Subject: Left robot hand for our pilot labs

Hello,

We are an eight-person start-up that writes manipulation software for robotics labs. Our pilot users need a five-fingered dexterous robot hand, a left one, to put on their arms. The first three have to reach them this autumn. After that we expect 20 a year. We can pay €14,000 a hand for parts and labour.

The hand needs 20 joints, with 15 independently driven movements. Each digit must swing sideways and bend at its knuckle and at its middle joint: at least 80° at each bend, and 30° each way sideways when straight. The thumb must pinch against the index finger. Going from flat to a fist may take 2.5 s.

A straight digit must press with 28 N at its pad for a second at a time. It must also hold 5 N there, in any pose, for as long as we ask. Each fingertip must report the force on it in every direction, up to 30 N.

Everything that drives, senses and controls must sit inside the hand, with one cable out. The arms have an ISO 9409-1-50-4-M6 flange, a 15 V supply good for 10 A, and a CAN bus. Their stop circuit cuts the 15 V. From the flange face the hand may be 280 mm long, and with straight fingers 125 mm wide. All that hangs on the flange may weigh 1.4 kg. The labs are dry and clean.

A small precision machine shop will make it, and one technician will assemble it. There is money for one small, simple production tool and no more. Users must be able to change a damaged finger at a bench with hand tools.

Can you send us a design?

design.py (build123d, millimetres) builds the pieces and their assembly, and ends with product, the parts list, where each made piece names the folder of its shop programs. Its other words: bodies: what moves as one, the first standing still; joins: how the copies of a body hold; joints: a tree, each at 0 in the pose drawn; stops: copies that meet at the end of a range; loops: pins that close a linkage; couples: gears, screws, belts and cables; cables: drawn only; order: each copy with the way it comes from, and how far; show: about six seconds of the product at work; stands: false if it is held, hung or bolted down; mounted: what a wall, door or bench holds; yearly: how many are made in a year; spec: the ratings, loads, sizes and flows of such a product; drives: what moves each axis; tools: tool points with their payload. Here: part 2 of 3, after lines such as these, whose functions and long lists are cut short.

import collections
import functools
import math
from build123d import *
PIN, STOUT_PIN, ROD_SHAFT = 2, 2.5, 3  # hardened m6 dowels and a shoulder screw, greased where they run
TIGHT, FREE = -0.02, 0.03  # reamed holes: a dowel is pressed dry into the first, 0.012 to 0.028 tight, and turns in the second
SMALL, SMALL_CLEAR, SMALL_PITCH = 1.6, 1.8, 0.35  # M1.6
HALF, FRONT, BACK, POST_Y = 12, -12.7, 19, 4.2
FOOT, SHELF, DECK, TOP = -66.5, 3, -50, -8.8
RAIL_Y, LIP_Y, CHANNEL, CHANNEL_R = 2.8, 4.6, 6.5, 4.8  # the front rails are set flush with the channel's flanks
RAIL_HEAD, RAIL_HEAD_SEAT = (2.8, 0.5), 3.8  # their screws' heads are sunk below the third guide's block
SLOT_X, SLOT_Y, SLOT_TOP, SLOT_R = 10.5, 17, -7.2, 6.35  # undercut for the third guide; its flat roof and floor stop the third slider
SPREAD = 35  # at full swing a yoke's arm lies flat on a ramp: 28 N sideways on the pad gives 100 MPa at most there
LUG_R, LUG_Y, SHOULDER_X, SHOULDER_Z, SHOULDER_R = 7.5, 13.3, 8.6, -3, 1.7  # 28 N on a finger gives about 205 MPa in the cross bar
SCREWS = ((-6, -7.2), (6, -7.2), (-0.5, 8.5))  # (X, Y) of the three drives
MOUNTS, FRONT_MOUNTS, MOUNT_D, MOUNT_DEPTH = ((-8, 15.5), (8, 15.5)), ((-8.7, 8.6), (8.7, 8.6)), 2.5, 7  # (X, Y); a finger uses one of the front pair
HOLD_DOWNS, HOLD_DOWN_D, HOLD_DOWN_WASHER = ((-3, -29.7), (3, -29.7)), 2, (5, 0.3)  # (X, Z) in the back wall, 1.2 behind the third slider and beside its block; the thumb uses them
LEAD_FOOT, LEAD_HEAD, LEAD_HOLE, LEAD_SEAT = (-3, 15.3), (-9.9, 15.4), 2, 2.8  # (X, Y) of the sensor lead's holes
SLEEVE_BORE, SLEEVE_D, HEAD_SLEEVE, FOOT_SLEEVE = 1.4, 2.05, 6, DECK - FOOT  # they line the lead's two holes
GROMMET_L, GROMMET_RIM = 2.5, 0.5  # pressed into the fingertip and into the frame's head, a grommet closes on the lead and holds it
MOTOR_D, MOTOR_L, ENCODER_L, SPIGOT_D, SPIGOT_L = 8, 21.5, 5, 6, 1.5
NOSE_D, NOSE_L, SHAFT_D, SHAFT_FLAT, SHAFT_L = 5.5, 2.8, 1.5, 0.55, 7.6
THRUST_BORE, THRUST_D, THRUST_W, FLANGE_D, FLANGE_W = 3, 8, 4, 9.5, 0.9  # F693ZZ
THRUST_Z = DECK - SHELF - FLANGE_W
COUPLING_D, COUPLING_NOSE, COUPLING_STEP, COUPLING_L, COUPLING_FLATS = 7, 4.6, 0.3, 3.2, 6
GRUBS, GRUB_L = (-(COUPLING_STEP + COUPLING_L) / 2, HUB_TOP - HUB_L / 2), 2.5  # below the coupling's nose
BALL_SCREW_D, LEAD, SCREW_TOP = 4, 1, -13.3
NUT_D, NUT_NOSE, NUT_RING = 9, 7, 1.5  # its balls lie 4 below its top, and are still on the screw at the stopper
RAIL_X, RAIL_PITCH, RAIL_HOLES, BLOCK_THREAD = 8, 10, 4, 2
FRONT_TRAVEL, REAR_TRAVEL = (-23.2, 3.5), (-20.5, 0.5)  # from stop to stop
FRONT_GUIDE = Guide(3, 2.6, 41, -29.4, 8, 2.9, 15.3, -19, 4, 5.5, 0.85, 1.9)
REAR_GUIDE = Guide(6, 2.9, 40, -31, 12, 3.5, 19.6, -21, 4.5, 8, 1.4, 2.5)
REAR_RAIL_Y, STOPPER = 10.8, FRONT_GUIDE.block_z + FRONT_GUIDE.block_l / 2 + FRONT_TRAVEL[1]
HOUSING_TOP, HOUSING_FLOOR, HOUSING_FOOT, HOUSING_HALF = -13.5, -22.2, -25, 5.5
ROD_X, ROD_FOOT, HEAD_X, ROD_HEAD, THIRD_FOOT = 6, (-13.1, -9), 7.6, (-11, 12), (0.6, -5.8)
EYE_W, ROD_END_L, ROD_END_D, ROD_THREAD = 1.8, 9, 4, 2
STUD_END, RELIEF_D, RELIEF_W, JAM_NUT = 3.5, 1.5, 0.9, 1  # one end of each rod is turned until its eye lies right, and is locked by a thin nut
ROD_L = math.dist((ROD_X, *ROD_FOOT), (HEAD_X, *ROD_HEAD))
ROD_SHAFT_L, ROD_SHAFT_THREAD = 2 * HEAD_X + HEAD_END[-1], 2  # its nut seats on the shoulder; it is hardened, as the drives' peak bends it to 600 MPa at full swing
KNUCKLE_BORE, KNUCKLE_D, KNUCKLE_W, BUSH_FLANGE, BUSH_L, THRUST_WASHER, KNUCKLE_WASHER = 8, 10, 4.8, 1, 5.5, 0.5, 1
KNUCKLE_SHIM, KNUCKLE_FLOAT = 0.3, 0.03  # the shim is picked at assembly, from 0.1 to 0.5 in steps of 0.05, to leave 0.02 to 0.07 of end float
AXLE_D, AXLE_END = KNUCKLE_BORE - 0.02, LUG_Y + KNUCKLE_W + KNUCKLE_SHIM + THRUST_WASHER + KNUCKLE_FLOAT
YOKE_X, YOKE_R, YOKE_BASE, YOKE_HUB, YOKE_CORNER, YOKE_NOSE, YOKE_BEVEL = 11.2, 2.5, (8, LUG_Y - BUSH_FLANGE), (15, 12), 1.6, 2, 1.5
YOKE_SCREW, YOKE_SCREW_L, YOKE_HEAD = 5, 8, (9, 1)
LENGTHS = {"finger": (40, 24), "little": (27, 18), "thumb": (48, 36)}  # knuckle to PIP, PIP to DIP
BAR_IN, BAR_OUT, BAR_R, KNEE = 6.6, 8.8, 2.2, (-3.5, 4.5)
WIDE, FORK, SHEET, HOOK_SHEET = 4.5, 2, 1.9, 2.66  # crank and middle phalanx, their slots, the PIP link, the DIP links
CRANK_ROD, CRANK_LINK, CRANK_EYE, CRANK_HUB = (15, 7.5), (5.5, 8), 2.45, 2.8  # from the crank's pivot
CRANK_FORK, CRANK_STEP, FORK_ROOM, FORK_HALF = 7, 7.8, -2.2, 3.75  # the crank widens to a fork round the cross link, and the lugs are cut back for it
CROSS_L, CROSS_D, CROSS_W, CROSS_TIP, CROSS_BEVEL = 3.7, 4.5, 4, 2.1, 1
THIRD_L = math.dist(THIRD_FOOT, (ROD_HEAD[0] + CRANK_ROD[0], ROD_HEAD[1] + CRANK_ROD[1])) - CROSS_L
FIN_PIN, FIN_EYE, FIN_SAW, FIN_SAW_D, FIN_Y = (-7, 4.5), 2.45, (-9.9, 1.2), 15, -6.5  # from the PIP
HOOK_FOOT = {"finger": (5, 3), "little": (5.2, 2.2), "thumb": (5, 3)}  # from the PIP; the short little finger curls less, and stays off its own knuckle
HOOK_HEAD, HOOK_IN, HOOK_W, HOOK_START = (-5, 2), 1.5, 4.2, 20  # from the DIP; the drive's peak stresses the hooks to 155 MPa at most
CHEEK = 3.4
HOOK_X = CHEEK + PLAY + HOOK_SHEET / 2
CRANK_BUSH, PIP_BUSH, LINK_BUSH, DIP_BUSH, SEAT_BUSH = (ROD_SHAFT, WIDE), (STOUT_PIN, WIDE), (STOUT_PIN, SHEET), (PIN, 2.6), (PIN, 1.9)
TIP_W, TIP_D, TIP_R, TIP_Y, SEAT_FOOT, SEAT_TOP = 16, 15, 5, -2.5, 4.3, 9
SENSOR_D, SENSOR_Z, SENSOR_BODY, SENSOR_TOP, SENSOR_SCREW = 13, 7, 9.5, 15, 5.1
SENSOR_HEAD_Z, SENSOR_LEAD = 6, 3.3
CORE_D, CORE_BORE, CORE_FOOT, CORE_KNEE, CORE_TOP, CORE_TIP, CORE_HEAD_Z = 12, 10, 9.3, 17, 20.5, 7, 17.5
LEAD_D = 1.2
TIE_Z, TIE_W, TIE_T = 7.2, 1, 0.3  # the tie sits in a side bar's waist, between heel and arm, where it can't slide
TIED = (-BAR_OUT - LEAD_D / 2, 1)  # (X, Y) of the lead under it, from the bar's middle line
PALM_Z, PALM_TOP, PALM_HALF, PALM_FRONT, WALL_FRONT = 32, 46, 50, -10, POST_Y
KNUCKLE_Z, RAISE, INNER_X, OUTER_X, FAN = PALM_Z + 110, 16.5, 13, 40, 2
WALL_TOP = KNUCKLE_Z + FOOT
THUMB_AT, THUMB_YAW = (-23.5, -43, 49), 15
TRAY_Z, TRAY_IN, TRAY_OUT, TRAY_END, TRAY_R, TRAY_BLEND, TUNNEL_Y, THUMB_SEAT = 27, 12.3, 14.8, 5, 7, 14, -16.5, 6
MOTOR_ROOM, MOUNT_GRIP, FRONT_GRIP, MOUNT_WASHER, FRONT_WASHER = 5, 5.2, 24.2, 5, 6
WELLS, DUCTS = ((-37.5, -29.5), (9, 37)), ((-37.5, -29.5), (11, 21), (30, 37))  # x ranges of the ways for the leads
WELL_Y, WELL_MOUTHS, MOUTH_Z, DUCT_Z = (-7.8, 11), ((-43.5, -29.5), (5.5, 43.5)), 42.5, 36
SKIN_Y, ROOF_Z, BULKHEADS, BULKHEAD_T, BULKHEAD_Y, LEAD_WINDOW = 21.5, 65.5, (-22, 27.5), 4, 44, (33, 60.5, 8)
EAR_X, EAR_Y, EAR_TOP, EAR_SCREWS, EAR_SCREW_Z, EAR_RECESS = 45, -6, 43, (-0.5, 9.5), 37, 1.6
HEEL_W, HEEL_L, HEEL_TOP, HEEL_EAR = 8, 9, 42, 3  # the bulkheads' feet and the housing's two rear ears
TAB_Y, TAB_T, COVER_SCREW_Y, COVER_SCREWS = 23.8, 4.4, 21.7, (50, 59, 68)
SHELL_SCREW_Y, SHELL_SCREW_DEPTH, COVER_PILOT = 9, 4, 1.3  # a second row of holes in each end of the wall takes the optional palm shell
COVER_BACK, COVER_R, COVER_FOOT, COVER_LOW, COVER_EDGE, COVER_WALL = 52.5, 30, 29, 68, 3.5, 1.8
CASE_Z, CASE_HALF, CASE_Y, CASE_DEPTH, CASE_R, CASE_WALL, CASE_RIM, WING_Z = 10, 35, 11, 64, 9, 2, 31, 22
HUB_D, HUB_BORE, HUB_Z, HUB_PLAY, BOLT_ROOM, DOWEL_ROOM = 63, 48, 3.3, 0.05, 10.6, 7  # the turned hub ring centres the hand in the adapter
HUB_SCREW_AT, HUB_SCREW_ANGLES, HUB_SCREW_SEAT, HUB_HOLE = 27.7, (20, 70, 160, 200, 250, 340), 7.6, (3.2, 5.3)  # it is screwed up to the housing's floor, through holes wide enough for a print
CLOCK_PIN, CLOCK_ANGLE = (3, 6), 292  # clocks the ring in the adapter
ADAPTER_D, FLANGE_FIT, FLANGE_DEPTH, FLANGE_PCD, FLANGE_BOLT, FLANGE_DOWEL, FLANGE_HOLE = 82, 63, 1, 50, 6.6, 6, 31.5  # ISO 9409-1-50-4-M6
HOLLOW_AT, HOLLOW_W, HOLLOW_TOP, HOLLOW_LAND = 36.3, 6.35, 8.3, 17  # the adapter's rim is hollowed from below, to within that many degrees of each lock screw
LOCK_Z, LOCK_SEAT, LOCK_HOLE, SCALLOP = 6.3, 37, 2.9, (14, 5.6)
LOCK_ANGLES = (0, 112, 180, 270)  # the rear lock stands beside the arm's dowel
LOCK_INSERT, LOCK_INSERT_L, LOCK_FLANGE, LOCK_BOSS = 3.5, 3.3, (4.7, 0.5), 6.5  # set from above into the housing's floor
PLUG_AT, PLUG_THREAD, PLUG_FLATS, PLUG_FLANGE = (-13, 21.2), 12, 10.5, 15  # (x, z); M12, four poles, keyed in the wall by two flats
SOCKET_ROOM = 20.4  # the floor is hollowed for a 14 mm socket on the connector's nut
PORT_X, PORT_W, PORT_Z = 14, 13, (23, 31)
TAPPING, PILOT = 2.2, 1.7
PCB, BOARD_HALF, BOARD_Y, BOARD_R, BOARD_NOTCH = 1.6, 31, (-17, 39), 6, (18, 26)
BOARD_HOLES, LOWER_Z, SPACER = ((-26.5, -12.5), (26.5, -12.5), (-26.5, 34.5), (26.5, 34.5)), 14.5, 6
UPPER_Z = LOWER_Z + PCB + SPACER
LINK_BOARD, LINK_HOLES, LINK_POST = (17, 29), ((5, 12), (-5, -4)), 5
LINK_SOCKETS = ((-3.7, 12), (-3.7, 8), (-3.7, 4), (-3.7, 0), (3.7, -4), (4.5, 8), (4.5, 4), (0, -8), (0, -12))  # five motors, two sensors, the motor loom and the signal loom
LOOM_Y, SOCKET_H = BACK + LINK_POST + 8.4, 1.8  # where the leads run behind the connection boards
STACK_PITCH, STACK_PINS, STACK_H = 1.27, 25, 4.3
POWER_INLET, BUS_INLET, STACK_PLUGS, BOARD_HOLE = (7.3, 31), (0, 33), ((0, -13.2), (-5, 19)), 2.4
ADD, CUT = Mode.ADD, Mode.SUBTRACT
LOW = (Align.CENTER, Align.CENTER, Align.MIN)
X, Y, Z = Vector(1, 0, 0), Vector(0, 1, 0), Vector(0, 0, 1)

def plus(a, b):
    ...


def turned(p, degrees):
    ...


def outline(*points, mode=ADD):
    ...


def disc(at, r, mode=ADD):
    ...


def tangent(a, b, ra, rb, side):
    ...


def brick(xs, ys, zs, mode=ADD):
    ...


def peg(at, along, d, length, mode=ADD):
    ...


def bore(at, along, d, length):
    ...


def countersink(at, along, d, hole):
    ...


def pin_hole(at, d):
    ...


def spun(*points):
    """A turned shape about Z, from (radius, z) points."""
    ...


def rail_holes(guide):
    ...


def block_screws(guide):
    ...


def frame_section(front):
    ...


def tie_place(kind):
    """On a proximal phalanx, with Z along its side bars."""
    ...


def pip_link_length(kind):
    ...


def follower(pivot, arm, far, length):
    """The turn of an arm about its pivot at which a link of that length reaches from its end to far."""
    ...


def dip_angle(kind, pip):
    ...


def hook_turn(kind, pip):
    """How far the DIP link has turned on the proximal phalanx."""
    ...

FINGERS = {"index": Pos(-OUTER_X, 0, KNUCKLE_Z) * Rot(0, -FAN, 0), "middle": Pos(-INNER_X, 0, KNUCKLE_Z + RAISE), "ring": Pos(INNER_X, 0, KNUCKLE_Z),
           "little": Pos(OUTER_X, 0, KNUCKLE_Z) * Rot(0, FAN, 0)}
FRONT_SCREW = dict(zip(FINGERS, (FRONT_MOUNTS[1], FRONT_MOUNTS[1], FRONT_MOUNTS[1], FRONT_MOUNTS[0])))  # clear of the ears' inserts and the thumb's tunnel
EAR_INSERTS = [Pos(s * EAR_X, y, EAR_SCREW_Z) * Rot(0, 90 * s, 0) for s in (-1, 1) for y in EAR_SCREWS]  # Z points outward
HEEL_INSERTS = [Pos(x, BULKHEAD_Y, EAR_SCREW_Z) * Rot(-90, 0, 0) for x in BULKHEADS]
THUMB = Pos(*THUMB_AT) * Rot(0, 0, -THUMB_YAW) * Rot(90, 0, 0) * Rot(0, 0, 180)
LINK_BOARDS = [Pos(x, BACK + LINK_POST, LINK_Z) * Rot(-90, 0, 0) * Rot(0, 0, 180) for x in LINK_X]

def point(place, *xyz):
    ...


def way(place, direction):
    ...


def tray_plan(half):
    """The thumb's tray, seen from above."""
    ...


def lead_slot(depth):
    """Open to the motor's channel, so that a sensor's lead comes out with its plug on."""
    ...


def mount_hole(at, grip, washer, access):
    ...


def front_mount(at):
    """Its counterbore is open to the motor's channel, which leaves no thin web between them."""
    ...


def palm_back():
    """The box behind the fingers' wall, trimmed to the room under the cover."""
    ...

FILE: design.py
@functools.cache
def make_palm_base():
    pillar, tray, back = frame_section(POST_Y), tray_plan(TRAY_OUT), palm_back()
    with BuildPart() as palm:
        with BuildSketch(Plane.XY.offset(PALM_Z)) as plan:
            outline((-PALM_HALF, PALM_FRONT), (PALM_HALF, PALM_FRONT), (PALM_HALF, BACK), (-PALM_HALF, BACK))
            add(tray)
            left, right = plan.vertices().filter_by(lambda v: abs(v.Y - PALM_FRONT) < 0.01 and abs(v.X) < PALM_HALF - 1).sort_by(Axis.X)
            fillet(right, TRAY_BLEND)
        extrude(amount=PALM_TOP - PALM_Z)
        extrude(Pos(0, 0, TRAY_Z) * tray, PALM_Z - TRAY_Z, Z)
        brick((-PALM_HALF, PALM_HALF), (WALL_FRONT, BACK), (PALM_TOP, WALL_TOP))
        # a pillar under the middle finger, and a leaning pad under each outer one
        for name, height in (("middle", RAISE + 1), ("index", 2), ("little", 2)):
            with Locations(FINGERS[name] * Pos(0, 0, FOOT - height)):
                add(Solid.extrude(pillar.face(), Z * height))
        add(back)
        for s in (-1, 1):
            brick((s * EAR_X, s * PALM_HALF), (PALM_FRONT, BACK), (PALM_Z, EAR_TOP), CUT)
            for z in COVER_SCREWS:
                bore((s * PALM_HALF, COVER_SCREW_Y, z), X * -s, COVER_PILOT, COVER_WALL + TAB_T + 0.2)
                bore((s * PALM_HALF, SHELL_SCREW_Y, z), X * -s, COVER_PILOT, SHELL_SCREW_DEPTH)
        with Locations(*EAR_INSERTS, *HEEL_INSERTS):
            bore((0, 0, 0), -Z, 4, 7)
        # the thumb's tray, tunnel and seat
        with Locations(THUMB):
            brick((-TRAY_OUT, TRAY_OUT), (POST_Y, THUMB_AT[2] - TRAY_Z), (FOOT - THUMB_SEAT, FOOT))
            brick((-TRAY_IN, TRAY_IN), (TUNNEL_Y, BACK), (FOOT, 2 * TRAY_END), CUT)
            for r, y in ((LUG_R + 0.3, AXLE_END + KNUCKLE_WASHER), (YOKE_HEAD[0] / 2 + 0.3, AXLE_END + KNUCKLE_WASHER + YOKE_HEAD[1])):
                brick((-r, r), (BACK, y + 0.25), (-r, 2 * TRAY_END), CUT)
            for x, z in HOLD_DOWNS:
                bore((x, BACK, z), Y, HOLD_DOWN_D + 0.4, THUMB_AT[2] - TRAY_Z - BACK)
            brick((-TRAY_IN, TRAY_IN), (TUNNEL_Y, POST_Y), (FOOT - 2 * THUMB_SEAT, FOOT), CUT)
            brick((SCREWS[2][0] - MOTOR_ROOM + 0.4, SCREWS[2][0] + MOTOR_ROOM - 0.4), (POST_Y, SCREWS[2][1] + MOTOR_ROOM - 0.4), (FOOT - 2 * THUMB_SEAT, FOOT), CUT)
            lead_slot(2 * THUMB_SEAT)
            for at in MOUNTS:
                mount_hole(at, MOUNT_GRIP, MOUNT_WASHER, 2 * THUMB_SEAT)
        # the fingers' seats
        for name, place in FINGERS.items():
            depth = MOTOR_L + ENCODER_L + (0 if name == "middle" else 3.5)
            with Locations(place):
                brick((-HALF - 0.5, HALF + 0.5), (FRONT, BACK), (FOOT, FOOT + 3), CUT)
                brick((-MOTOR_ROOM - 0.3, MOTOR_ROOM - 0.3), (POST_Y - 1, LUG_Y), (FOOT - depth, FOOT), CUT)
                lead_slot(depth)
                for at in MOUNTS:
                    mount_hole(at, MOUNT_GRIP, MOUNT_WASHER, -FOOT)
                front_mount(FRONT_SCREW[name])
        for well, mouth in zip(WELLS, WELL_MOUTHS):
            brick(well, WELL_Y, (PALM_Z, PALM_TOP), CUT)
            brick(mouth, (WELL_Y[0], WALL_FRONT), (MOUTH_Z, PALM_TOP), CUT)
        for duct in DUCTS:
            brick(duct, (WALL_FRONT, SKIN_Y), (PALM_Z, DUCT_Z), CUT)
        for place in LINK_BOARDS:
            with Locations(place):
                for x, y in LINK_HOLES:
                    peg((x, y, 0), -Z, 5, LINK_POST + 1)
                    bore((x, y, 0), -Z, PILOT, LINK_POST + 1)
    return palm.part


def cover_plan(inset, front):
    with BuildSketch() as plan:
        outline((inset - PALM_HALF, front), (PALM_HALF - inset, front), (PALM_HALF - inset, COVER_BACK - inset), (inset - PALM_HALF, COVER_BACK - inset))
        fillet(plan.vertices().group_by(Axis.Y)[-1], COVER_R - inset)
    return plan.sketch


def cover_body(inset):
    roof = Plane((0, BACK, WALL_TOP), x_dir=X, z_dir=(0, WALL_TOP - COVER_LOW, COVER_BACK - BACK)).offset(-inset)
    plan = cover_plan(inset, BACK)
    with BuildPart() as body:
        extrude(Pos(0, 0, COVER_FOOT) * plan, WALL_TOP - COVER_FOOT + 1)
        split(bisect_by=roof, keep=Keep.BOTTOM)
        fillet(body.faces().sort_by(Axis.Z)[-1].edges().filter_by(lambda e: e.center().Y > BACK + 0.1), COVER_EDGE - inset)
    return body.part


@functools.cache
def make_back_cover():
    outside, inside = cover_body(0), cover_body(COVER_WALL)
    with BuildPart() as cover:
        add(outside)
        add(inside, mode=CUT)
        brick((PORT_X - PORT_W / 2, PORT_X + PORT_W / 2), (COVER_BACK - 3 * COVER_WALL, COVER_BACK), PORT_Z, CUT)
        for s in (-1, 1):
            for z in COVER_SCREWS:
                bore((s * PALM_HALF, COVER_SCREW_Y, z), X * -s, SMALL_CLEAR, 3)
                countersink((s * PALM_HALF, COVER_SCREW_Y, z), X * -s, 3.2, SMALL_CLEAR)
    return cover.part


LOCKS = [Pos(0, 0, LOCK_Z) * Rot(0, 0, angle) * Rot(0, 90, 0) for angle in LOCK_ANGLES]  # Z points outward
HUB_SCREWS, CLOCK_AT = [turned((HUB_SCREW_AT, 0), angle) for angle in HUB_SCREW_ANGLES], turned((HUB_SCREW_AT, 0), CLOCK_ANGLE)
ARM_BOLTS, ARM_DOWEL = [turned((FLANGE_PCD / 2, 0), 45 + 90 * k) for k in range(4)], (0, FLANGE_PCD / 2)


@functools.cache
def make_controller_housing():
    apron, tray, rear = cover_plan(COVER_WALL + 0.3, BACK), tray_plan(TRAY_OUT + 0.3), CASE_Y + CASE_DEPTH / 2
    with BuildPart() as case:
        with BuildSketch(Plane.XY.offset(CASE_Z)):
            with Locations((0, CASE_Y)):
                RectangleRounded(2 * CASE_HALF, CASE_DEPTH, CASE_R)
        extrude(amount=PALM_Z - CASE_Z)
        brick((-CASE_HALF, CASE_HALF), (BACK, rear), (CASE_RIM, PALM_Z), CUT)
        extrude(Pos(0, 0, COVER_FOOT) * apron, CASE_RIM - COVER_FOOT)
        # wings, whose ears are screwed to the palm's sides
        for s in (-1, 1):
            with BuildSketch(Plane.XZ.offset(-BACK)):
                outline(*[(s * x, z) for x, z in ((CASE_HALF - 1, WING_Z), (CASE_HALF, WING_Z), (PALM_HALF, PALM_Z - 1), (PALM_HALF, EAR_TOP - 0.2), (EAR_X, EAR_TOP - 0.2),
                                                  (EAR_X, PALM_Z), (CASE_HALF - 1, PALM_Z))])
            extrude(amount=BACK - EAR_Y)
            for y in EAR_SCREWS:
                bore((s * PALM_HALF, y, EAR_SCREW_Z), X * -s, 3.3, PALM_HALF - EAR_X)
                with BuildSketch(Plane.YZ.offset(s * PALM_HALF)):
                    with Locations((y, EAR_SCREW_Z + 2)):
                        SlotCenterToCenter(4, 6.1, rotation=90)
                extrude(amount=-EAR_RECESS * s, mode=CUT)
        # a step for each bulkhead's foot, and an ear behind it
        for x in BULKHEADS:
            brick((x - HEEL_W / 2 - 1, x + HEEL_W / 2 + 1), (BULKHEAD_Y - HEEL_L, BULKHEAD_Y + HEEL_EAR), (COVER_FOOT, PALM_Z))
            brick((x - HEEL_W / 2, x + HEEL_W / 2), (BULKHEAD_Y, BULKHEAD_Y + HEEL_EAR), (PALM_Z, HEEL_TOP))
        with Locations(*HEEL_INSERTS):
            bore((0, 0, 0), Z, 3.3, HEEL_EAR)
        with BuildSketch(Plane.XY.offset(CASE_Z + CASE_WALL)):
            with Locations((0, CASE_Y)):
                RectangleRounded(2 * (CASE_HALF - CASE_WALL), CASE_DEPTH - 2 * CASE_WALL, CASE_R - CASE_WALL)
        extrude(amount=PALM_Z, mode=CUT)
        extrude(Pos(0, 0, TRAY_Z - 0.2) * tray, PALM_Z, Z, mode=CUT)
        # the floor's opening, and a boss for each of the hub ring's screws
        bore((0, CASE_Y, CASE_Z), Z, HUB_BORE, CASE_WALL)
        for x, y in HUB_SCREWS:
            peg((x, CASE_Y + y, CASE_Z), Z, LOCK_BOSS, LOCK_INSERT_L)
            bore((x, CASE_Y + y, CASE_Z), Z, LOCK_INSERT, LOCK_INSERT_L)
        for x, y in BOARD_HOLES:
            peg((x, y, CASE_Z + CASE_WALL), Z, 5.5, LOWER_Z - CASE_Z - CASE_WALL)
            bore((x, y, LOWER_Z), -Z, 3, 3.6)
        with BuildSketch(Plane.XZ.offset(-rear)):
            with Locations(PLUG_AT):
                Circle(PLUG_THREAD / 2 + 0.2)
                Rectangle(PLUG_FLATS + 0.4, 2 * PLUG_THREAD, mode=Mode.INTERSECT)
        extrude(amount=CASE_WALL, mode=CUT)
        bore((PLUG_AT[0], rear - CASE_WALL, PLUG_AT[1]), -Y, SOCKET_ROOM, HUB_BORE / 2)
        brick((PORT_X - PORT_W / 2, PORT_X + PORT_W / 2), (rear - CASE_WALL - 1, rear), (PORT_Z[0], COVER_FOOT), CUT)
    return case.part


@functools.cache
def make_hub_ring():
    inner, outer = HUB_BORE / 2, (HUB_D - HUB_PLAY) / 2
    with BuildPart() as hub:
        spun((inner, HUB_Z), (outer - 0.5, HUB_Z), (outer, HUB_Z + 0.5), (outer, CASE_Z), (inner, CASE_Z))
        for at, d in (*((bolt, BOLT_ROOM) for bolt in ARM_BOLTS), (ARM_DOWEL, DOWEL_ROOM), (CLOCK_AT, CLOCK_PIN[0] + TIGHT), *((screw, HUB_HOLE[0]) for screw in HUB_SCREWS)):
            bore((*at, HUB_Z), Z, d, CASE_Z)
        for at in HUB_SCREWS:
            bore((*at, HUB_Z), Z, HUB_HOLE[1], HUB_SCREW_SEAT - HUB_Z)
        with Locations(*LOCKS):
            bore((0, 0, HUB_D / 2), -Z, MOUNT_D, HUB_D / 4)
    return hub.part


def rim_hollows():
    """Start and end of each hollow in the adapter's rim, in degrees."""
    return [(a + HOLLOW_LAND, b - HOLLOW_LAND) for a, b in zip(LOCK_ANGLES, (*LOCK_ANGLES[1:], LOCK_ANGLES[0] + 360))]


@functools.cache
def make_arm_adapter():
    r = ADAPTER_D / 2
    with BuildPart() as adapter:
        spun((FLANGE_HOLE / 2, FLANGE_DEPTH), (FLANGE_FIT / 2, FLANGE_DEPTH), (FLANGE_FIT / 2, 0), (r - 0.5, 0), (r, 0.5), (r, CASE_Z - 0.3), (r - 0.3, CASE_Z),
             (HUB_D / 2 + 0.5, CASE_Z), (HUB_D / 2, CASE_Z - 0.5), (HUB_D / 2, HUB_Z), (FLANGE_HOLE / 2, HUB_Z))
        for at, d in (*((bolt, FLANGE_BOLT) for bolt in ARM_BOLTS), (ARM_DOWEL, FLANGE_DOWEL), (CLOCK_AT, CLOCK_PIN[0] + 0.1)):
            bore((*at, 0), Z, d, CASE_Z)
        with BuildSketch():
            for start, end in rim_hollows():
                with BuildLine():
                    spine = CenterArc((0, 0), HOLLOW_AT, start, end - start)
                SlotArc(spine, HOLLOW_W)
        extrude(amount=HOLLOW_TOP, mode=CUT)
        for angle in LOCK_ANGLES:
            face = Plane(Vector(*turned((LOCK_SEAT, 0), angle), LOCK_Z), x_dir=Vector(*turned((0, 1), angle)), z_dir=Vector(*turned((1, 0), angle)))
            with BuildSketch(face):
                SlotOverall(*SCALLOP)
            extrude(amount=r, mode=CUT)
            bore(face.origin, -face.z_dir, LOCK_HOLE, LOCK_SEAT - HUB_D / 2 + 0.5)
    return adapter.part


# ======================================================================== boards
def stacked_board():
    with BuildPart() as board:
        with BuildSketch() as plan:
            with Locations((0, sum(BOARD_Y) / 2)):
                RectangleRounded(2 * BOARD_HALF, BOARD_Y[1] - BOARD_Y[0], BOARD_R)
            with Locations((PLUG_AT[0], BOARD_NOTCH[1] + 10)):
                RectangleRounded(BOARD_NOTCH[0], 20, 1, mode=CUT)
            with Locations(*BOARD_HOLES):
                Circle(BOARD_HOLE / 2, mode=CUT)
        extrude(amount=PCB)
    return board.part


def make_controller_board():
    return stacked_board()


def make_driver_board():
    return stacked_board()


def make_connection_board():
    with BuildPart() as board:
        with BuildSketch():
            RectangleRounded(*LINK_BOARD, 1)
            with Locations(*LINK_HOLES):
                Circle(BOARD_HOLE / 2, mode=CUT)
        extrude(amount=PCB)
    return board.part


# ======================================================================== bought parts
def socket(z, across, depth):
    with BuildSketch(Plane.XY.offset(z)) as key:
        RegularPolygon(across / 2, 6, major_radius=False)
    extrude(key.sketch, -depth, mode=CUT)


def cross_recess(z, size):
    brick((-size / 2, size / 2), (-size / 8, size / 8), (z - size / 3, z), CUT)
    brick((-size / 8, size / 8), (-size / 2, size / 2), (z - size / 3, z), CUT)


def shank(d, length):
    return [(0, -length), (0.38 * d, -length), (d / 2, 0.12 * d - length)]


@functools.cache
def cap_screw(d, length):
    head, key = {1.6: (3, 1.5), 2: (3.8, 1.5), 2.5: (4.5, 2)}[d]
    with BuildPart() as screw:
        spun(*shank(d, length), (d / 2, 0), (head / 2, 0), (head / 2, d), (0, d))
        socket(d, key, 0.55 * d)
    return screw.part


@functools.cache
def countersunk_screw(length):
    with BuildPart() as screw:
        spun(*shank(SMALL, length + 0.1), (SMALL / 2, -0.8), (1.5, -0.1), (0, -0.1))
        cross_recess(-0.1, 1.6)
    return screw.part


@functools.cache
def tapping_screw(length):
    with BuildPart() as screw:
        spun((0, -length), (0.2, -length), (TAPPING / 2, 1.76 - length), (TAPPING / 2, 0), (2.1, 0), (2.1, 1.06), (1.4, 1.83), (0, 1.83))
        cross_recess(1.83, 2.2)
    return screw.part


@functools.cache
def dowel(length, d=PIN):
    with BuildPart() as pin:
        spun((0, 0), (d / 2 - 0.2, 0), (d / 2, 0.2), (d / 2, length - 0.2), (d / 2 - 0.2, length), (0, length))
    return pin.part


@functools.cache
def thin_head_screw(d, length, head):
    r, high = head[0] / 2, head[1]
    with BuildPart() as screw:
        spun(*shank(d, length), (d / 2, 0), (r, 0), (r, high - 0.1), (r - 0.1, high), (0, high))
        cross_recess(high, d)
    return screw.part


@functools.cache
def ring(bore_d, d, z0, z1):
    with BuildPart() as part:
        spun((bore_d / 2, z0), (d / 2, z0), (d / 2, z1), (bore_d / 2, z1))
    return part.part


def make_set_screw():
    with BuildPart() as screw:
        spun(*shank(SMALL, GRUB_L), (SMALL / 2, 0), (0, 0))
        socket(0, 0.7, 0.78)
    return screw.part


def make_yoke_screw():
    r, high = YOKE_HEAD[0] / 2, YOKE_HEAD[1]
    with BuildPart() as screw:
        spun(*shank(YOKE_SCREW, YOKE_SCREW_L), (YOKE_SCREW / 2, 0), (r, 0), (r, high - 0.3), (r - 0.3, high), (0, high))
        socket(high, 2.5, 2)
    return screw.part


def make_ear_screw():
    with BuildPart() as screw:
        spun(*shank(3, 8), (1.5, 0), (2.85, 0), (2.85, 0.3), (2.3, 1.05), (1.2, 1.65), (0, 1.65))
        socket(1.65, 2, 1.1)
    return screw.part


@functools.cache
def washer_screw(d, length, washer):
    """With its origin under the captive washer: (diameter, thickness)."""
    (head, key), r, t = {2: (3.8, 1.5), 2.5: (4.5, 2)}[d], washer[0] / 2, washer[1]
    with BuildPart() as screw:
        spun(*shank(d, length - t), (d / 2, 0), (r, 0), (r, t), (head / 2, t), (head / 2, t + d), (0, t + d))
        socket(t + d, key, 0.55 * d)
    return screw.part


def make_rod_shaft():
    r, end = ROD_SHAFT / 2 - 0.005, -ROD_SHAFT_L
    with BuildPart() as screw:
        spun(*shank(ROD_THREAD, ROD_SHAFT_L + ROD_SHAFT_THREAD), (ROD_THREAD / 2, end), (r, end), (r, 0), (2, 0), (2, 1.6), (0, 1.6))
        socket(1.6, 2, 1.1)
    return screw.part


def hex_nut(d, across, height):
    with BuildPart() as nut:
        with BuildSketch():
            RegularPolygon(across / 2, 6, major_radius=False)
            Circle(d / 2, mode=CUT)
        extrude(amount=height)
    return nut.part


def make_lock_insert():
    r, (flange, thick) = LOCK_INSERT / 2, LOCK_FLANGE
    with BuildPart() as insert:
        spun((MOUNT_D / 2, 0), (r, 0), (r, LOCK_INSERT_L), (flange / 2, LOCK_INSERT_L), (flange / 2, LOCK_INSERT_L + thick), (MOUNT_D / 2, LOCK_INSERT_L + thick))
    return insert.part


def make_lead_grommet():
    r = LEAD_HOLE / 2 + 0.03
    with BuildPart() as grommet:
        spun((0.63, -GROMMET_L), (r - 0.2, -GROMMET_L), (r, 0.3 - GROMMET_L), (r, 0), (1.35, 0), (1.35, GROMMET_RIM), (0.63, GROMMET_RIM))
    return grommet.part


def make_lead_tie():
    rear, front = (-BAR_OUT, BAR_R), (-BAR_OUT, -BAR_R)
    with BuildPart() as tie:  # its knot is left off
        with BuildSketch() as held:
            outline((-BAR_IN, -BAR_R), (-BAR_IN, BAR_R), *tangent(rear, TIED, 0, LEAD_D / 2, -1), *tangent(TIED, front, LEAD_D / 2, 0, -1))
            disc(TIED, LEAD_D / 2)
        with BuildSketch() as band:
            offset(held.sketch, TIE_T)
            add(held.sketch, mode=CUT)
        extrude(band.sketch, TIE_W / 2, both=True)
    return tie.part


def make_gearmotor():
    r = MOTOR_D / 2
    with BuildPart() as motor:
        spun((0, -MOTOR_L - SPIGOT_L), (SPIGOT_D / 2, -MOTOR_L - SPIGOT_L), (SPIGOT_D / 2, -MOTOR_L), (r, -MOTOR_L), (r, 0), (NOSE_D / 2, 0), (NOSE_D / 2, NOSE_L), (0, NOSE_L))
        bore((0, 0, -1), Z, SHAFT_D + 0.04, NOSE_L + 1)
    return motor.part


def make_motor_shaft():
    with BuildPart() as shaft:
        peg((0, 0, -0.95), Z, SHAFT_D, SHAFT_L + 0.95)
        brick((-1, 1), (-1, -SHAFT_FLAT), (NOSE_L + 0.6, SHAFT_L), CUT)
    return shaft.part


def make_encoder():
    with BuildPart() as encoder:
        peg((0, 0, -MOTOR_L), -Z, MOTOR_D, ENCODER_L)
        bore((0, 0, -MOTOR_L), -Z, SPIGOT_D, SPIGOT_L)
    return encoder.part


def make_flanged_ring():
    rim, gap = THRUST_D / 2 - 0.6, COUPLING_NOSE / 2 + 0.02
    with BuildPart() as outer:
        spun((rim, 0), (FLANGE_D / 2, 0), (FLANGE_D / 2, FLANGE_W), (THRUST_D / 2, FLANGE_W), (THRUST_D / 2, THRUST_W), (rim, THRUST_W), (rim, THRUST_W - 0.2), (gap, THRUST_W - 0.2), (gap, 0.2), (rim, 0.2))
    return outer.part


def make_knuckle_bush():
    inner, outer, end = KNUCKLE_BORE / 2 + 0.005, KNUCKLE_D / 2 + 0.015, BUSH_L - BUSH_FLANGE
    with BuildPart() as bush:
        spun((inner, -BUSH_FLANGE), (LUG_R, -BUSH_FLANGE), (LUG_R, 0), (outer, 0), (outer, end), (inner, end))
    return bush.part


def make_ball_screw():
    r, shoulder, end = BALL_SCREW_D / 2, THRUST_Z + THRUST_W, THRUST_Z - COUPLING_L
    with BuildPart() as screw:  # its ball track is left plain
        spun((0, end), (THRUST_BORE / 2 - 0.2, end), (THRUST_BORE / 2, end + 0.2), (THRUST_BORE / 2, shoulder), (r, shoulder), (r, SCREW_TOP - 0.4), (r - 0.4, SCREW_TOP), (0, SCREW_TOP))
        socket(SCREW_TOP, 1.5, 1.5)
    return screw.part

def make_ball_nut():
    r, end = BALL_SCREW_D / 2 + 0.03, HOUSING_FOOT - NUT_RING
    with BuildPart() as nut:
        spun((r, end), (NUT_NOSE / 2, end), (NUT_NOSE / 2, HOUSING_FLOOR), (NUT_D / 2, HOUSING_FLOOR), (NUT_D / 2, HOUSING_TOP), (r, HOUSING_TOP))
        for s in (-1, 1):  # slots for a tubular key, which passes over the screw
            brick((s * 3.3, s * NUT_D), (-0.6, 0.6), (HOUSING_TOP - 0.8, HOUSING_TOP), CUT)
    return nut.part


def make_nut_ring():
    with BuildPart() as nut:
        with BuildSketch():
            Circle(NUT_D / 2)
            Circle(NUT_NOSE / 2, mode=CUT)
            with PolarLocations(NUT_D / 2, 4):  # notches for a hook spanner
                Rectangle(0.8, 1.2, mode=CUT)
        extrude(amount=NUT_RING)
    return nut.part


def guide_section(guide, grow):
    """A rail's section: its base on Y = 0, its head toward -Y, with a ball track in each flank."""
    w, track = guide.rail_w / 2 + grow, 0.8 - guide.rail_h
    side = [(w, 0), (w, track + 0.3 + grow), (w - 0.3, track), (w, track - 0.3 - grow), (w, -guide.rail_h - grow)]
    outline(*side, *[(-x, y) for x, y in side[::-1]], mode=CUT if grow else ADD)


def guide_rail(guide):
    with BuildPart() as rail:
        with BuildSketch(Plane.XY.offset(guide.rail_z)):
            guide_section(guide, 0)
        extrude(amount=guide.rail_l / 2, both=True)
        for z in rail_holes(guide):
            bore((0, 0, z), -Y, SMALL, guide.rail_h)
    return rail.part


def guide_block(guide):
    with BuildPart() as block:
        with BuildSketch(Plane.XY.offset(guide.block_z)):
            with Locations((0, guide.block_h / 2 - guide.height)):
                Rectangle(guide.block_w, guide.block_h)
            guide_section(guide, 0.02)
        extrude(amount=guide.block_l / 2, both=True)
        for z in block_screws(guide):
            bore((0, -guide.height, z), Y, BLOCK_THREAD, 2)
    return block.part


def rod_end(size):
    (_, eye, ball, _, _), r = size, ROD_END_D / 2
    with BuildPart() as end:
        spun((0, eye / 2 - 0.45), (EYE_W / 2 - 0.05, eye / 2 - 0.45), (EYE_W / 2 - 0.05, eye / 2 + 0.15), (1.4, 4.6), (r, 6), (r, ROD_END_L), (0, ROD_END_L))
        peg((-EYE_W / 2, 0, 0), X, eye, EYE_W)
        Sphere(ball / 2 + 0.02, rotation=(0, 90, 0), mode=CUT)
        bore((0, 0, ROD_END_L), -Z, ROD_THREAD, STUD_END + 0.6)
    return end.part


def rod_end_ball(size):
    pin, _, d, neck, width = size
    with BuildPart() as ball:
        Sphere(d / 2, rotation=(0, 90, 0))
        brick((0.25 - d / 2, d / 2 - 0.25), (-d, d), (-d, d), Mode.INTERSECT)
        peg((-width / 2, 0, 0), X, neck, width)
        pin_hole((0, 0), pin + 0.01)
    return ball.part


def make_force_sensor():
    with BuildPart() as sensor:
        spun((0, SENSOR_Z), (SENSOR_D / 2, SENSOR_Z), (SENSOR_D / 2, SEAT_TOP), (SENSOR_BODY / 2, SEAT_TOP), (SENSOR_BODY / 2, SENSOR_TOP - 1), (CORE_BORE / 2 - 0.03, SENSOR_TOP - 1),
             (CORE_BORE / 2 - 0.03, SENSOR_TOP), (0, SENSOR_TOP))
        for x in (-SENSOR_SCREW, SENSOR_SCREW):
            bore((x, 0, SENSOR_Z), Z, SMALL, SEAT_TOP - SENSOR_Z + 0.6)
        bore((0, 0, SENSOR_TOP), -Z, 2, 3.2)
    return sensor.part


def make_stack_socket():
    with BuildPart() as strip:
        Box(STACK_PINS * STACK_PITCH + 0.4, 3, STACK_H, align=LOW)
        with GridLocations(STACK_PITCH, STACK_PITCH, STACK_PINS, 2):
            Box(0.7, 0.7, STACK_H - 0.8, align=LOW, mode=CUT)
    return strip.part


def make_panel_connector():
    r = PLUG_THREAD / 2
    with BuildPart() as connector:
        spun((0, -9), (4, -9), (4, -6), (r, -6), (r, 0), (PLUG_FLANGE / 2, 0), (PLUG_FLANGE / 2, 2), (r, 2), (r, 9), (4.2, 9), (4.2, 2), (0, 2))
        for s in (-1, 1):
            brick((s * PLUG_FLATS / 2, s * r), (-r, r), (-6, 0), CUT)
    return connector.part


def make_plug_ring():
    with BuildPart() as nut:
        spun((PLUG_THREAD / 2, 2.5), (6.7, 2.5), (7, 2.8), (7, 9.7), (6.7, 10), (4.15, 10), (4.15, 9.05), (PLUG_THREAD / 2, 9.05))
    return nut.part


def make_cable_plug():
    with BuildPart() as plug:
        spun((0, 2), (4.15, 2), (4.15, 10), (6.5, 10), (6.8, 11), (6.8, 21), (5.2, 27), (3.8, 29), (3.8, 35), (3, 36), (0, 36))
    return plug.part


# ======================================================================== the product's lists
COPIES, BODIES, JOINS, JOINTS, STOPS, LOOPS, COUPLES, DRIVES, TOOLS, CABLES = {}, {"palm": []}, [], [], [], [], [], [], [], []
PREFIX = {"finger": "", "little": "Little ", "thumb": "Thumb "}
ON_X, ON_Y = Rot(0, 90, 0), Rot(-90, 0, 0)  # turn a part's Z onto X, onto Y

# One slider: 0.65 mN m at the 0.14 A that the motor bears for good, 16:1 at 80 %, 1 mm lead at 90 %, 12,000 rpm. The peak is 2.3 mN m at 0.5 A, which it bears for about 2 s.
SLIDER_RATED, SLIDER_PEAK = (torque * 16 * 0.8 * 0.9 * 2 * math.pi / LEAD for torque in (0.65, 2.3))
SLIDER_SPEED = 12000 / 60 / 16 * LEAD


def put(piece, place, body="palm"):
    COPIES.setdefault(piece, []).append(place)
    name = f"{piece}-{len(COPIES[piece])}"
    BODIES.setdefault(body, []).append(name)
    return name


def xyz(v):
    return [round(c, 4) for c in v]


def step(copies, place, *moves, **more):
    """One step of assembly; moves lead from the copies' place outward, in the frame of place."""
    path = [way(place, move) for move in moves]
    how = {"path": [xyz(p) for p in path]} if len(path) > 1 else {"from": xyz(path[0].normalized()), "travel": round(path[0].length, 1)}
    return {"put": [copies] if isinstance(copies, str) else list(copies), **how, **more}


def group(name, first, *steps):
    return {"group": name, "steps": [{"put": [first] if isinstance(first, str) else first}, *steps]}


def joint(name, kind, on, moves, place, axis, at=(0, 0, 0), **more):
    JOINTS.append({"name": name, "type": kind, "on": on, "moves": moves, "at": xyz(point(place, *at)), "axis": xyz(way(place, axis)), **more})


def loop(first, second, place, **more):
    LOOPS.append({"between": [first, second], "at": xyz(place.position), "axis": xyz(way(place, X)), **more})


def pinned(piece, length, place, body, *tight):
    """A dowel along the X of place, pressed into the copies named."""
    name = put(piece, place * ON_X * Pos(0, 0, -length / 2), body)
    JOINS.extend([name, other, "press"] for other in tight)
    return name


def bushed(piece, place, body, host):
    """A bronze bush along the X of place, bonded into the host."""
    name = put(piece, place * ON_X, body)
    JOINS.append([name, host, "glue"])
    return name


def facing(at, toward, across):
    z = (toward - at).normalized()
    return Plane(at, x_dir=across - z * across.dot(z), z_dir=z).location


def pose(kind, spread, flex, pip):
    """Where each link of a digit lies in the digit's own frame, and how far its three sliders have moved."""
    first, second = LENGTHS[kind]
    at = {"yoke": Rot(0, spread, 0)}
    at["proximal"] = at["yoke"] * Rot(flex, 0, 0)
    at["middle"] = at["proximal"] * Pos(0, 0, first) * Rot(pip, 0, 0)
    at["tip"] = at["middle"] * Pos(0, 0, second) * Rot(dip_angle(kind, pip), 0, 0)
    at["hooks"] = at["proximal"] * Pos(0, *plus((0, first), HOOK_FOOT[kind])) * Rot(hook_turn(kind, pip), 0, 0)
    fin = plus((0, first), turned(FIN_PIN, pip))
    at["crank"] = at["proximal"] * Pos(0, *ROD_HEAD) * Rot(follower(ROD_HEAD, CRANK_LINK, fin, pip_link_length(kind)), 0, 0)
    across = way(at["proximal"], X)
    at["link"] = facing(point(at["crank"], 0, *CRANK_LINK), point(at["proximal"], 0, *fin), across)
    slides = []
    for k, s in enumerate((-1, 1)):
        x, head = s * ROD_X, point(at["proximal"], s * HEAD_X, *ROD_HEAD)
        z = head.Z - math.sqrt(ROD_L**2 - (head.X - x) ** 2 - (head.Y - ROD_FOOT[0]) ** 2)
        at[f"rod {k}"] = facing(Vector(x, ROD_FOOT[0], z), head, across + X)
        slides.append(z - ROD_FOOT[1])
    head = point(at["crank"], 0, *CRANK_ROD)
    low, high = head.Z - CROSS_L - THIRD_L - 1, head.Z - CROSS_L
    for _ in range(40):
        foot = Vector(0, THIRD_FOOT[0], (low + high) / 2)
        up = head - foot - across * (head - foot).dot(across)
        knee = head - up.normalized() * CROSS_L
        low, high = (foot.Z, high) if (knee - foot).length > THIRD_L else (low, foot.Z)
    at["cross"] = facing(head, head + up, across)
    at["third"] = facing(knee, knee * 2 - foot, across)
    return at, [*slides, foot.Z - THIRD_FOOT[1]]


def drive_module(name, home, slides):
    """A frame with its three drives. Gives the frame, the housings, the motors and the steps that build it."""
    frame = put("Finger frame", home)
    rails = (Pos(-RAIL_X, RAIL_Y, 0), Pos(RAIL_X, RAIL_Y, 0), Pos(SLOT_X, REAR_RAIL_Y, 0) * Rot(0, 0, -90))
    seats, guides, sliders, spindles, housings, motors, blocks = [], [], [], [], [], [], {}
    for k, (x, y) in enumerate(SCREWS):
        axis, shift, rail = home * Pos(x, y, 0), Pos(0, 0, slides[k]), home * rails[k]
        rotor, slider = f"{name} screw {k + 1}", f"{name} slider {k + 1}"
        thrust, carriage = axis * Pos(0, 0, THRUST_Z), rail * shift
        guide, names = (REAR_GUIDE, ("Rear rail", "Rear guide block", "Rear block screw")) if k == 2 else (FRONT_GUIDE, ("Front rail", "Guide block", "Block screw"))
        outer, inner = put("Screw bearing", thrust), put("Screw bearing ring", thrust, rotor)
        coupling, wafer, hub = (put(piece, thrust, rotor) for piece in ("Coupling", "Coupling disc", "Coupling hub"))
        motor, shaft, encoder = put("Gearmotor", axis * Pos(0, 0, FOOT)), put("Gearmotor shaft", axis * Pos(0, 0, FOOT), rotor), put("Encoder", axis * Pos(0, 0, FOOT))
        screw, nut, collar = put("Ball screw", axis, rotor), put("Ball nut", axis * shift, slider), put("Nut ring", axis * shift * Pos(0, 0, HOUSING_FOOT - NUT_RING), slider)
        grubs = [put("Set screw", thrust * Pos(0, -seat - GRUB_L, z) * Rot(90, 0, 0), rotor) for z, seat in zip(GRUBS, (THRUST_BORE / 2, SHAFT_FLAT))]
        housing = put(("Left housing", "Right housing", "Rear housing")[k], home * shift, slider)
        track, block = put(names[0], rail), put(names[1], carriage, slider)
        fixings = [put(names[2], carriage * Pos(0, -guide.height - guide.skin, z) * Rot(90, 0, 0), slider) for z in block_screws(guide)]
        travel = [round(end - slides[k], 2) for end in (REAR_TRAVEL if k == 2 else FRONT_TRAVEL)]
        JOINS.append([outer, frame, "glue"])
        joint(rotor, "hinge", "palm", rotor, axis, Z, (0, 0, THRUST_Z))
        joint(slider, "slide", "palm", slider, axis, Z, (0, 0, guide.block_z + slides[k]), range=travel)
        STOPS.extend({"joint": slider, "at": end, "between": [meets, frame]} for end, meets in zip(travel, (housing, housing if k == 2 else block)))
        COUPLES.append({"follows": rotor, "drive": slider, "ratio": -360 / LEAD, "between": [screw, nut], "unit": True})
        seats = [step([outer, inner], home, -Z * 4, -Y * 30), group(f"{rotor} coupling", hub, step(wafer, home, Z * 5), step(coupling, home, Z * 5)), step(f"@{rotor} coupling", home, -Y * 30),
                 step([motor, shaft, encoder], home, -Z * 15), *seats]
        if k < 2:
            heads = [put("Rail screw", rail * Pos(0, RAIL_HEAD_SEAT - RAIL_Y, z) * ON_Y) for z in rail_holes(FRONT_GUIDE)]
            guides += [step([track, block], home, -Y * 25), step(heads, home, Y * 20)]
            blocks[block] = xyz(way(home, Z * (travel[0] + 0.1)))
            sliders += [step(housing, home, -Y * 25), step(fixings, home, -Y * 25)]
        else:
            heads = [put("Rear rail screw", rail * Pos(0, HALF - SLOT_X, z) * ON_Y) for z in rail_holes(REAR_GUIDE)]
            guides += [step([track, block], home, Z * 2.2 - X * 1.1, -X * 7, -Y * 35), step(heads, home, X * 6), step(housing, home, -Y * 35, aside=blocks), step(fixings, home, -X * 25)]
        spindles = [step(collar, home, -Z * 8, -Y * 30), step([screw, nut], home, Z * 65), step(grubs, home, -Y * 25), *spindles]
        housings.append(housing)
        motors.append([motor, shaft])
    upper, lower = put("Head sleeve", home * Pos(*LEAD_HEAD, SHOULDER_Z - GROMMET_L - HEAD_SLEEVE)), put("Foot sleeve", home * Pos(*LEAD_FOOT, FOOT))
    grommet = put("Lead grommet", home * Pos(*LEAD_HEAD, SHOULDER_Z))
    JOINS.extend([liner, frame, "press"] for liner in (upper, lower, grommet))
    return frame, housings, motors, [step(upper, home, Z * 25), step(grommet, home, Z * 15), step(lower, home, -Z * 25), *seats, *guides, *sliders, *spindles]


def digit(name, kind, home, spread=0, flex=0, pip=0):
    """One complete digit on its module. Gives its frame and the steps that build it."""
    local, slides = pose(kind, spread, flex, pip)
    at = {link: home * place for link, place in local.items()}
    body = {link: f"{name} {link}" for link in at}
    named = lambda piece: (PREFIX[kind] + piece)[0].upper() + (PREFIX[kind] + piece)[1:]
    frame, housings, motors, steps = drive_module(name, home, slides)

    # knuckle
    seat = home * Pos(0, LUG_Y, 0) * ON_Y
    bearing, shim = put("Knuckle bearing", seat), put("Knuckle shim", seat * Pos(0, 0, KNUCKLE_W))
    thrust = put("Knuckle thrust washer", seat * Pos(0, 0, KNUCKLE_W + KNUCKLE_SHIM))
    yoke, washer = put("Yoke", at["yoke"], body["yoke"]), put("Knuckle bearing ring", seat * Pos(0, 0, AXLE_END - LUG_Y), body["yoke"])
    bolt = put("Yoke screw", seat * Pos(0, 0, AXLE_END - LUG_Y + KNUCKLE_WASHER), body["yoke"])
    JOINS.append([bearing, frame, "press"])
    proximal = put(named("proximal phalanx"), at["proximal"], body["proximal"])
    stubs = [pinned("Knuckle pin", 5, at["yoke"] * Pos(s * (YOKE_X - 2.5), 0, 0), body["yoke"], yoke) for s in (-1, 1)]
    steps += [step(bearing, home, -Y * 5, Z * 20), step(yoke, home, -Y * 6.7, Z * 20), *(step(copy, home, Y * 12) for copy in (shim, thrust, washer, bolt))]

    # the third rod with its rod end and universal joint
    cross, third = put("Cross link", at["cross"], body["cross"]), put("Third rod", at["third"], body["third"])
    jam = put("Jam nut", at["third"] * Pos(0, 0, ROD_END_L - THIRD_L), body["third"])
    foot, slider = home * Pos(0, THIRD_FOOT[0], THIRD_FOOT[1] + slides[2]), f"{name} slider 3"
    lower = [put("Rod end", at["third"] * Pos(0, 0, -THIRD_L), body["third"]), put("Rod end ball", foot, slider)]
    steps += [group(body["third"], third, step(jam, at["third"], -Z * 8), step(lower, at["third"], -Z * 8), step(cross, at["cross"], Z * 10),
                    step(pinned("Short pin", CROSS_D, at["third"] * Rot(0, 0, 90), body["third"], third), at["third"], Y * 8)), step(f"@{body['third']}", home, Z * 20),
              step(pinned("Rear clevis pin", 7, foot, slider, housings[2]), home, X * 17), step(proximal, at["proximal"], Z * 4, -Y * 25), step(stubs[0], at["yoke"], -X * 8), step(stubs[1], at["yoke"], X * 8)]

    # the train from the crank to the middle phalanx
    crank, link = put("Bell crank", at["crank"], body["crank"]), put(named("PIP link"), at["link"], body["link"])
    middle, fin = put(named("middle phalanx"), at["middle"], body["middle"]), at["middle"] * Pos(0, *FIN_PIN)
    eyes = [bushed("Link bush", place, body["link"], link) for place in (at["link"], fin)]
    hubs = [bushed(piece, at[place], body["middle"], middle) for piece, place in (("PIP bush", "middle"), ("DIP bush", "tip"))]
    steps += [group(body["link"], link, step(eyes, fin, X * 8)), group(body["middle"], middle, step(hubs, fin, X * 8)),
              group(f"{name} train", crank, step(bushed("Crank bush", at["crank"], body["crank"], crank), fin, X * 8),
                    step(f"@{body['link']}", at["link"], Z * 10), step(pinned("Link pin", WIDE, at["link"], body["crank"], crank), fin, X * 8),
                    step(f"@{body['middle']}", at["link"], Z * 10), step(pinned("Link pin", WIDE, fin, body["middle"], middle), fin, X * 8)),
              step(f"@{name} train", at["proximal"], -Y * 35), step(pinned("PIP pin", 18, at["middle"], body["proximal"], proximal), fin, X * 22),
              step(pinned("Fork pin", CRANK_FORK, at["cross"], body["crank"], crank), fin, X * 16)]

    # the two knuckle rods
    for k, s in enumerate((-1, 1)):
        rod, slider = f"rod {k}", f"{name} slider {k + 1}"
        foot, head = home * Pos(s * ROD_X, ROD_FOOT[0], ROD_FOOT[1] + slides[k]), at["proximal"] * Pos(s * HEAD_X, *ROD_HEAD)
        lower = [put("Rod end", at[rod], body[rod]), put("Rod end ball", foot, slider)]
        upper = [put("Wide rod end", at[rod] * Pos(0, 0, ROD_L) * Rot(180, 0, 0), body[rod]), put("Wide rod end ball", head, body["proximal"])]
        stud, jam = put("Rod stud", at[rod] * Pos(0, 0, ROD_END_L), body[rod]), put("Jam nut", at[rod] * Pos(0, 0, ROD_L - ROD_END_L - JAM_NUT), body[rod])
        steps += [group(body[rod], stud, step(lower, at[rod], -Z * 8), step(jam, at[rod], Z * 8), step(upper, at[rod], Z * 8)), step(f"@{body[rod]}", home, -Y * 25),
                  step(pinned("Clevis pin", 10, foot, slider, housings[k]), home, X * 15 * s)]
        joint(body[rod], "ball", slider, body[rod], at[rod], Z, range=[-30, 30])
        loop(body[rod], body["proximal"], head, type="ball")
    shaft = at["crank"] * ON_X
    steps += [step(put("Rod shaft", shaft * Pos(0, 0, ROD_SHAFT_L / 2), body["proximal"]), shaft, Z * 24),
              step(put("Rod nut", shaft * Pos(0, 0, -ROD_SHAFT_L / 2) * Rot(180, 0, 0), body["proximal"]), shaft, -Z * 5)]

    # fingertip and its two links
    tip, centre = at["tip"], at["tip"] * Pos(0, TIP_Y, 0)
    plate, sensor, core, cap = put("Sensor seat", tip, body["tip"]), put("Force sensor", centre, body["tip"]), put("Tip core", centre, body["tip"]), put("Fingertip cap", tip, body["tip"])
    under = [put("Sensor screw", centre * Pos(x, 0, SENSOR_HEAD_Z) * Rot(180, 0, 0), body["tip"]) for x in (-SENSOR_SCREW, SENSOR_SCREW)]
    over = put("Core screw", centre * Pos(0, 0, CORE_HEAD_Z), body["tip"])
    hooks = [put(named("DIP link"), at["hooks"] * Pos(x, 0, 0), body["hooks"]) for x in (-HOOK_X, HOOK_X)]
    grommet = put("Lead grommet", tip * Pos(0, SENSOR_LEAD, SEAT_FOOT) * Rot(180, 0, 0), body["tip"])
    JOINS.extend([[cap, core, "glue"], [grommet, plate, "press"]])
    cheeks = [bushed("Seat bush", tip * Pos(s * (CHEEK - SEAT_BUSH[1] / 2), *HOOK_HEAD), body["tip"], plate) for s in (-1, 1)]
    steps += [group(f"{name} hook {k}", hook, step(bushed("DIP bush", at["hooks"] * Pos(x, 0, 0), body["hooks"], hook), tip, X * 8)) for k, (hook, x) in enumerate(zip(hooks, (-HOOK_X, HOOK_X)))]
    steps += [group(f"{name} fingertip", plate, step(cheeks[0], tip, -X * 8), step(cheeks[1], tip, X * 8), step(grommet, tip, -Z * 10), step(sensor, tip, Z * 8), step(under, tip, -Z * 12), step(core, tip, Z * 10), step(over, tip, Z * 10), step(cap, tip, Z * 15)),
              step(f"@{name} fingertip", tip, Z * 10), step(pinned("Tip pin", 6, tip, body["tip"], plate), tip, X * 12), *(step(f"@{name} hook {k}", tip, Y * 25) for k in range(2)),
              step(pinned("Long pin", 18, at["hooks"], body["proximal"], proximal), tip, X * 22),
              step(pinned("Hook pin", 12, tip * Pos(0, *HOOK_HEAD), body["hooks"], *hooks), tip, X * 15)]

    # the sensor's lead is tied to the proximal phalanx, close to the knuckle
    tie = put("Lead tie", at["proximal"] * tie_place(kind), body["proximal"])
    JOINS.append([tie, proximal, "tie"])
    steps.append({"put": [tie], "in_place": "tied"})

    # The full swing holds up to 47 degrees at the MCP and 75 at the PIP. It is 29 with the MCP at 60, 14 with the PIP at 90, and nil in a fist; a finger that swings alone meets its neighbour first
    joint(f"{name} spread", "hinge", "palm", body["yoke"], home, Y, (0, LUG_Y + KNUCKLE_W / 2, 0), range=[-SPREAD - spread, SPREAD - spread])
    joint(f"{name} MCP", "hinge", body["yoke"], body["proximal"], at["proximal"], X, range=[-flex, 90 - flex])
    STOPS.extend([*({"joint": f"{name} spread", "at": s * SPREAD - spread, "between": [yoke, frame]} for s in (-1, 1)), {"joint": f"{name} MCP", "at": -flex, "between": [proximal, yoke]}])
    joint(f"{name} PIP", "hinge", body["proximal"], body["middle"], at["middle"], X, range=[-pip, 90 - pip])
    joint(f"{name} DIP", "hinge", body["middle"], body["tip"], tip, X)
    joint(body["hooks"], "hinge", body["proximal"], body["hooks"], at["hooks"], X)
    joint(body["crank"], "hinge", body["proximal"], body["crank"], at["crank"], X)
    joint(body["link"], "hinge", body["crank"], body["link"], at["link"], X)
    joint(body["cross"], "hinge", body["crank"], body["cross"], at["cross"], X)
    joint(body["third"], "hinge", body["cross"], body["third"], at["third"], Y)
    loop(body["link"], body["middle"], fin)
    loop(body["hooks"], body["tip"], tip * Pos(0, *HOOK_HEAD))
    loop(body["third"], f"{name} slider 3", at["third"] * Pos(0, 0, -THIRD_L), type="ball")
    # Each lever is the slider's travel a radian in the straight digit. The pad's peak force is 38 N straight, 25 at its weakest (MCP 90, PIP 30) and 43 in a fist; the thumb's 35, 21 and 37
    for axis, by, partner, count, angles in (("spread", 0, "MCP", 2, (1, 0, 0)), ("MCP", 1, "spread", 2, (0, 1, 0)), ("PIP", 2, "MCP", 1, (0, 0, 1))):
        lever = math.degrees(abs(pose(kind, *angles)[1][by]))
        DRIVES.append({"joint": f"{name} {axis}", "by": motors[by], "with": f"{name} {partner}", "rated": round(count * SLIDER_RATED * lever / 1000, 2),
                       "peak": round(count * SLIDER_PEAK * lever / 1000, 2), "speed": round(math.degrees(SLIDER_SPEED / lever)), "brake": False})
    TOOLS.append({"on": cap, "at": xyz(point(tip, 0, TIP_Y, CORE_HEAD_Z)), "payload_kg": 3.4})
    return frame, [group(name, frame, *steps)], at


def hand():
    here, rear = Location(), CASE_Y + CASE_DEPTH / 2
    palm = put("Palm base", here)
    ear_inserts = [put("Ear insert", place) for place in EAR_INSERTS + HEEL_INSERTS]
    JOINS.extend([insert, palm, "press"] for insert in ear_inserts)  # all inserts are melted in
    order, links = [{"put": [palm]}, *(step(insert, place, Z * 8) for insert, place in zip(ear_inserts, EAR_INSERTS + HEEL_INSERTS))], {}
    for place, side in zip(LINK_BOARDS, (1, 1, -1)):  # each board comes in beside a bulkhead's foot
        order += [step(put("Connection board", place), place, Z * 7, X * 2.5 * side, Z * 30), step([put("Board screw", place * Pos(x, y, PCB)) for x, y in LINK_HOLES], place, Z * 30)]
    for name, kind, home, angles in (*((n, "little" if n == "little" else "finger", place, (0, 0, 0)) for n, place in FINGERS.items()), ("thumb", "thumb", THUMB, THUMB_POSE)):
        frame, steps, links[name] = digit(name, kind, home, *angles)
        mounts = [("Frame sleeve", "Frame screw", home * Pos(x, y, FOOT - MOUNT_GRIP)) for x, y in MOUNTS]
        if name in FRONT_SCREW:
            mounts.append(("Long frame sleeve", "Long frame screw", home * Pos(*FRONT_SCREW[name], FOOT - FRONT_GRIP)))
        sleeves, screws = [put(sleeve, place) for sleeve, _, place in mounts], [put(screw, place * Rot(180, 0, 0)) for _, screw, place in mounts]
        JOINS.extend([sleeve, palm, "glue"] for sleeve in sleeves)  # the epoxy sets with the frame screwed down on them
        out = Z * (110 if name == "thumb" else 50)
        order += [*steps, step(sleeves, home, out), step(f"@{name}", home, out), step(screws, home, -Z * 70)]
    order.append(step([put("Tray screw", THUMB * Pos(x, THUMB_AT[2] - TRAY_Z, z) * ON_Y) for x, z in HOLD_DOWNS], THUMB, Y * 15))
    case = put("Controller housing", here)
    flange = Pos(0, CASE_Y, 0)
    hub, inserts = put("Hub ring", flange), [put("Lock insert", flange * Pos(x, y, CASE_Z)) for x, y in HUB_SCREWS]
    clock = put("Clocking pin", flange * Pos(*CLOCK_AT, FLANGE_DEPTH + 0.3))
    JOINS.append([clock, hub, "press"])
    posts = [put("Stack insert", Pos(x, y, LOWER_Z)) for x, y in BOARD_HOLES]
    JOINS.extend([insert, case, "press"] for insert in inserts + posts)
    port = Pos(PLUG_AT[0], rear, PLUG_AT[1]) * ON_Y
    driver, sockets = put("Driver board", Pos(0, 0, UPPER_Z)), [put("Stack socket", Pos(x, y, UPPER_Z - STACK_H)) for x, y in STACK_PLUGS]
    JOINS.extend([strip, driver, "solder"] for strip in sockets)
    order += [group("driver", driver, step(sockets, here, -Z * 5)), group("hub", hub, step(clock, here, -Z * 8)),
              group("controller", case, step(inserts + posts, here, Z * 30), step("@hub", here, -Z * 10),
                    step([put("Hub screw", flange * Pos(x, y, HUB_SCREW_SEAT) * Rot(180, 0, 0)) for x, y in HUB_SCREWS], here, -Z * 15),
                    step(put("Panel connector", port), port, Z * 15), step(put("Panel nut", port * Pos(0, 0, -CASE_WALL - 2.5)), here, -Y * 8, Z * 30),
                    step(put("Controller board", Pos(0, 0, LOWER_Z)), here, Z * 35), step([put("Spacer", Pos(x, y, LOWER_Z + PCB)) for x, y in BOARD_HOLES], here, Z * 30),
                    step("@driver", here, Z * 30), step([put("Stack screw", Pos(x, y, UPPER_Z + PCB)) for x, y in BOARD_HOLES], here, Z * 30)),
              step("@controller", here, -Z * 30)]
    sides = [(s, Rot(0, 90 * s, 0)) for s in (-1, 1)]
    order += [step(put("Ear screw", place * Pos(0, 0, PALM_HALF - EAR_RECESS - EAR_X)), place, Z * 12) for place in EAR_INSERTS]
    order += [step(put("Ear screw", place * Pos(0, 0, HEEL_EAR)), place, Z * 12) for place in HEEL_INSERTS]
    order.append(step(put("Back cover", here), here, Y * 40))
    order += [step([put("Cover screw", Pos(s * PALM_HALF, COVER_SCREW_Y, z) * turn) for z in COVER_SCREWS], here, X * 10 * s) for s, turn in sides]
    order.append(step(put("Arm adapter", flange), here, -Z * 15))
    order += [step(put("Lock screw", flange * place * Pos(0, 0, LOCK_SEAT)), place, Z * 15) for place in LOCKS]
    order.append(step([put("Plug ring", port), put("Cable plug", port)], port, Z * 15))
    return order, links


THUMB_POSE = (0, 13, 0)  # spread, MCP, PIP
ORDER, LINKS = hand()


def cable(d, finish, *stations):
    CABLES.append({"d": d, "finish": finish, "through": [[body, xyz(at), xyz(Vector(heading).normalized())] for body, at, heading in stations]})


def on(place, at, heading, body="palm"):
    return body, point(place, *at), way(place, heading)


def fixed(at, heading):
    return "palm", Vector(at), heading


def mouth_of(board, socket):
    return point(LINK_BOARDS[board], *LINK_SOCKETS[socket], PCB + SOCKET_H)


def into_socket(board, socket, heading):
    """The last bend of a lead, which comes along heading and turns down into a socket of a connection board."""
    mouth = mouth_of(board, socket)
    return [fixed(mouth + Y * 5 - Vector(heading).normalized() * 5, heading), fixed(mouth, -Y)]
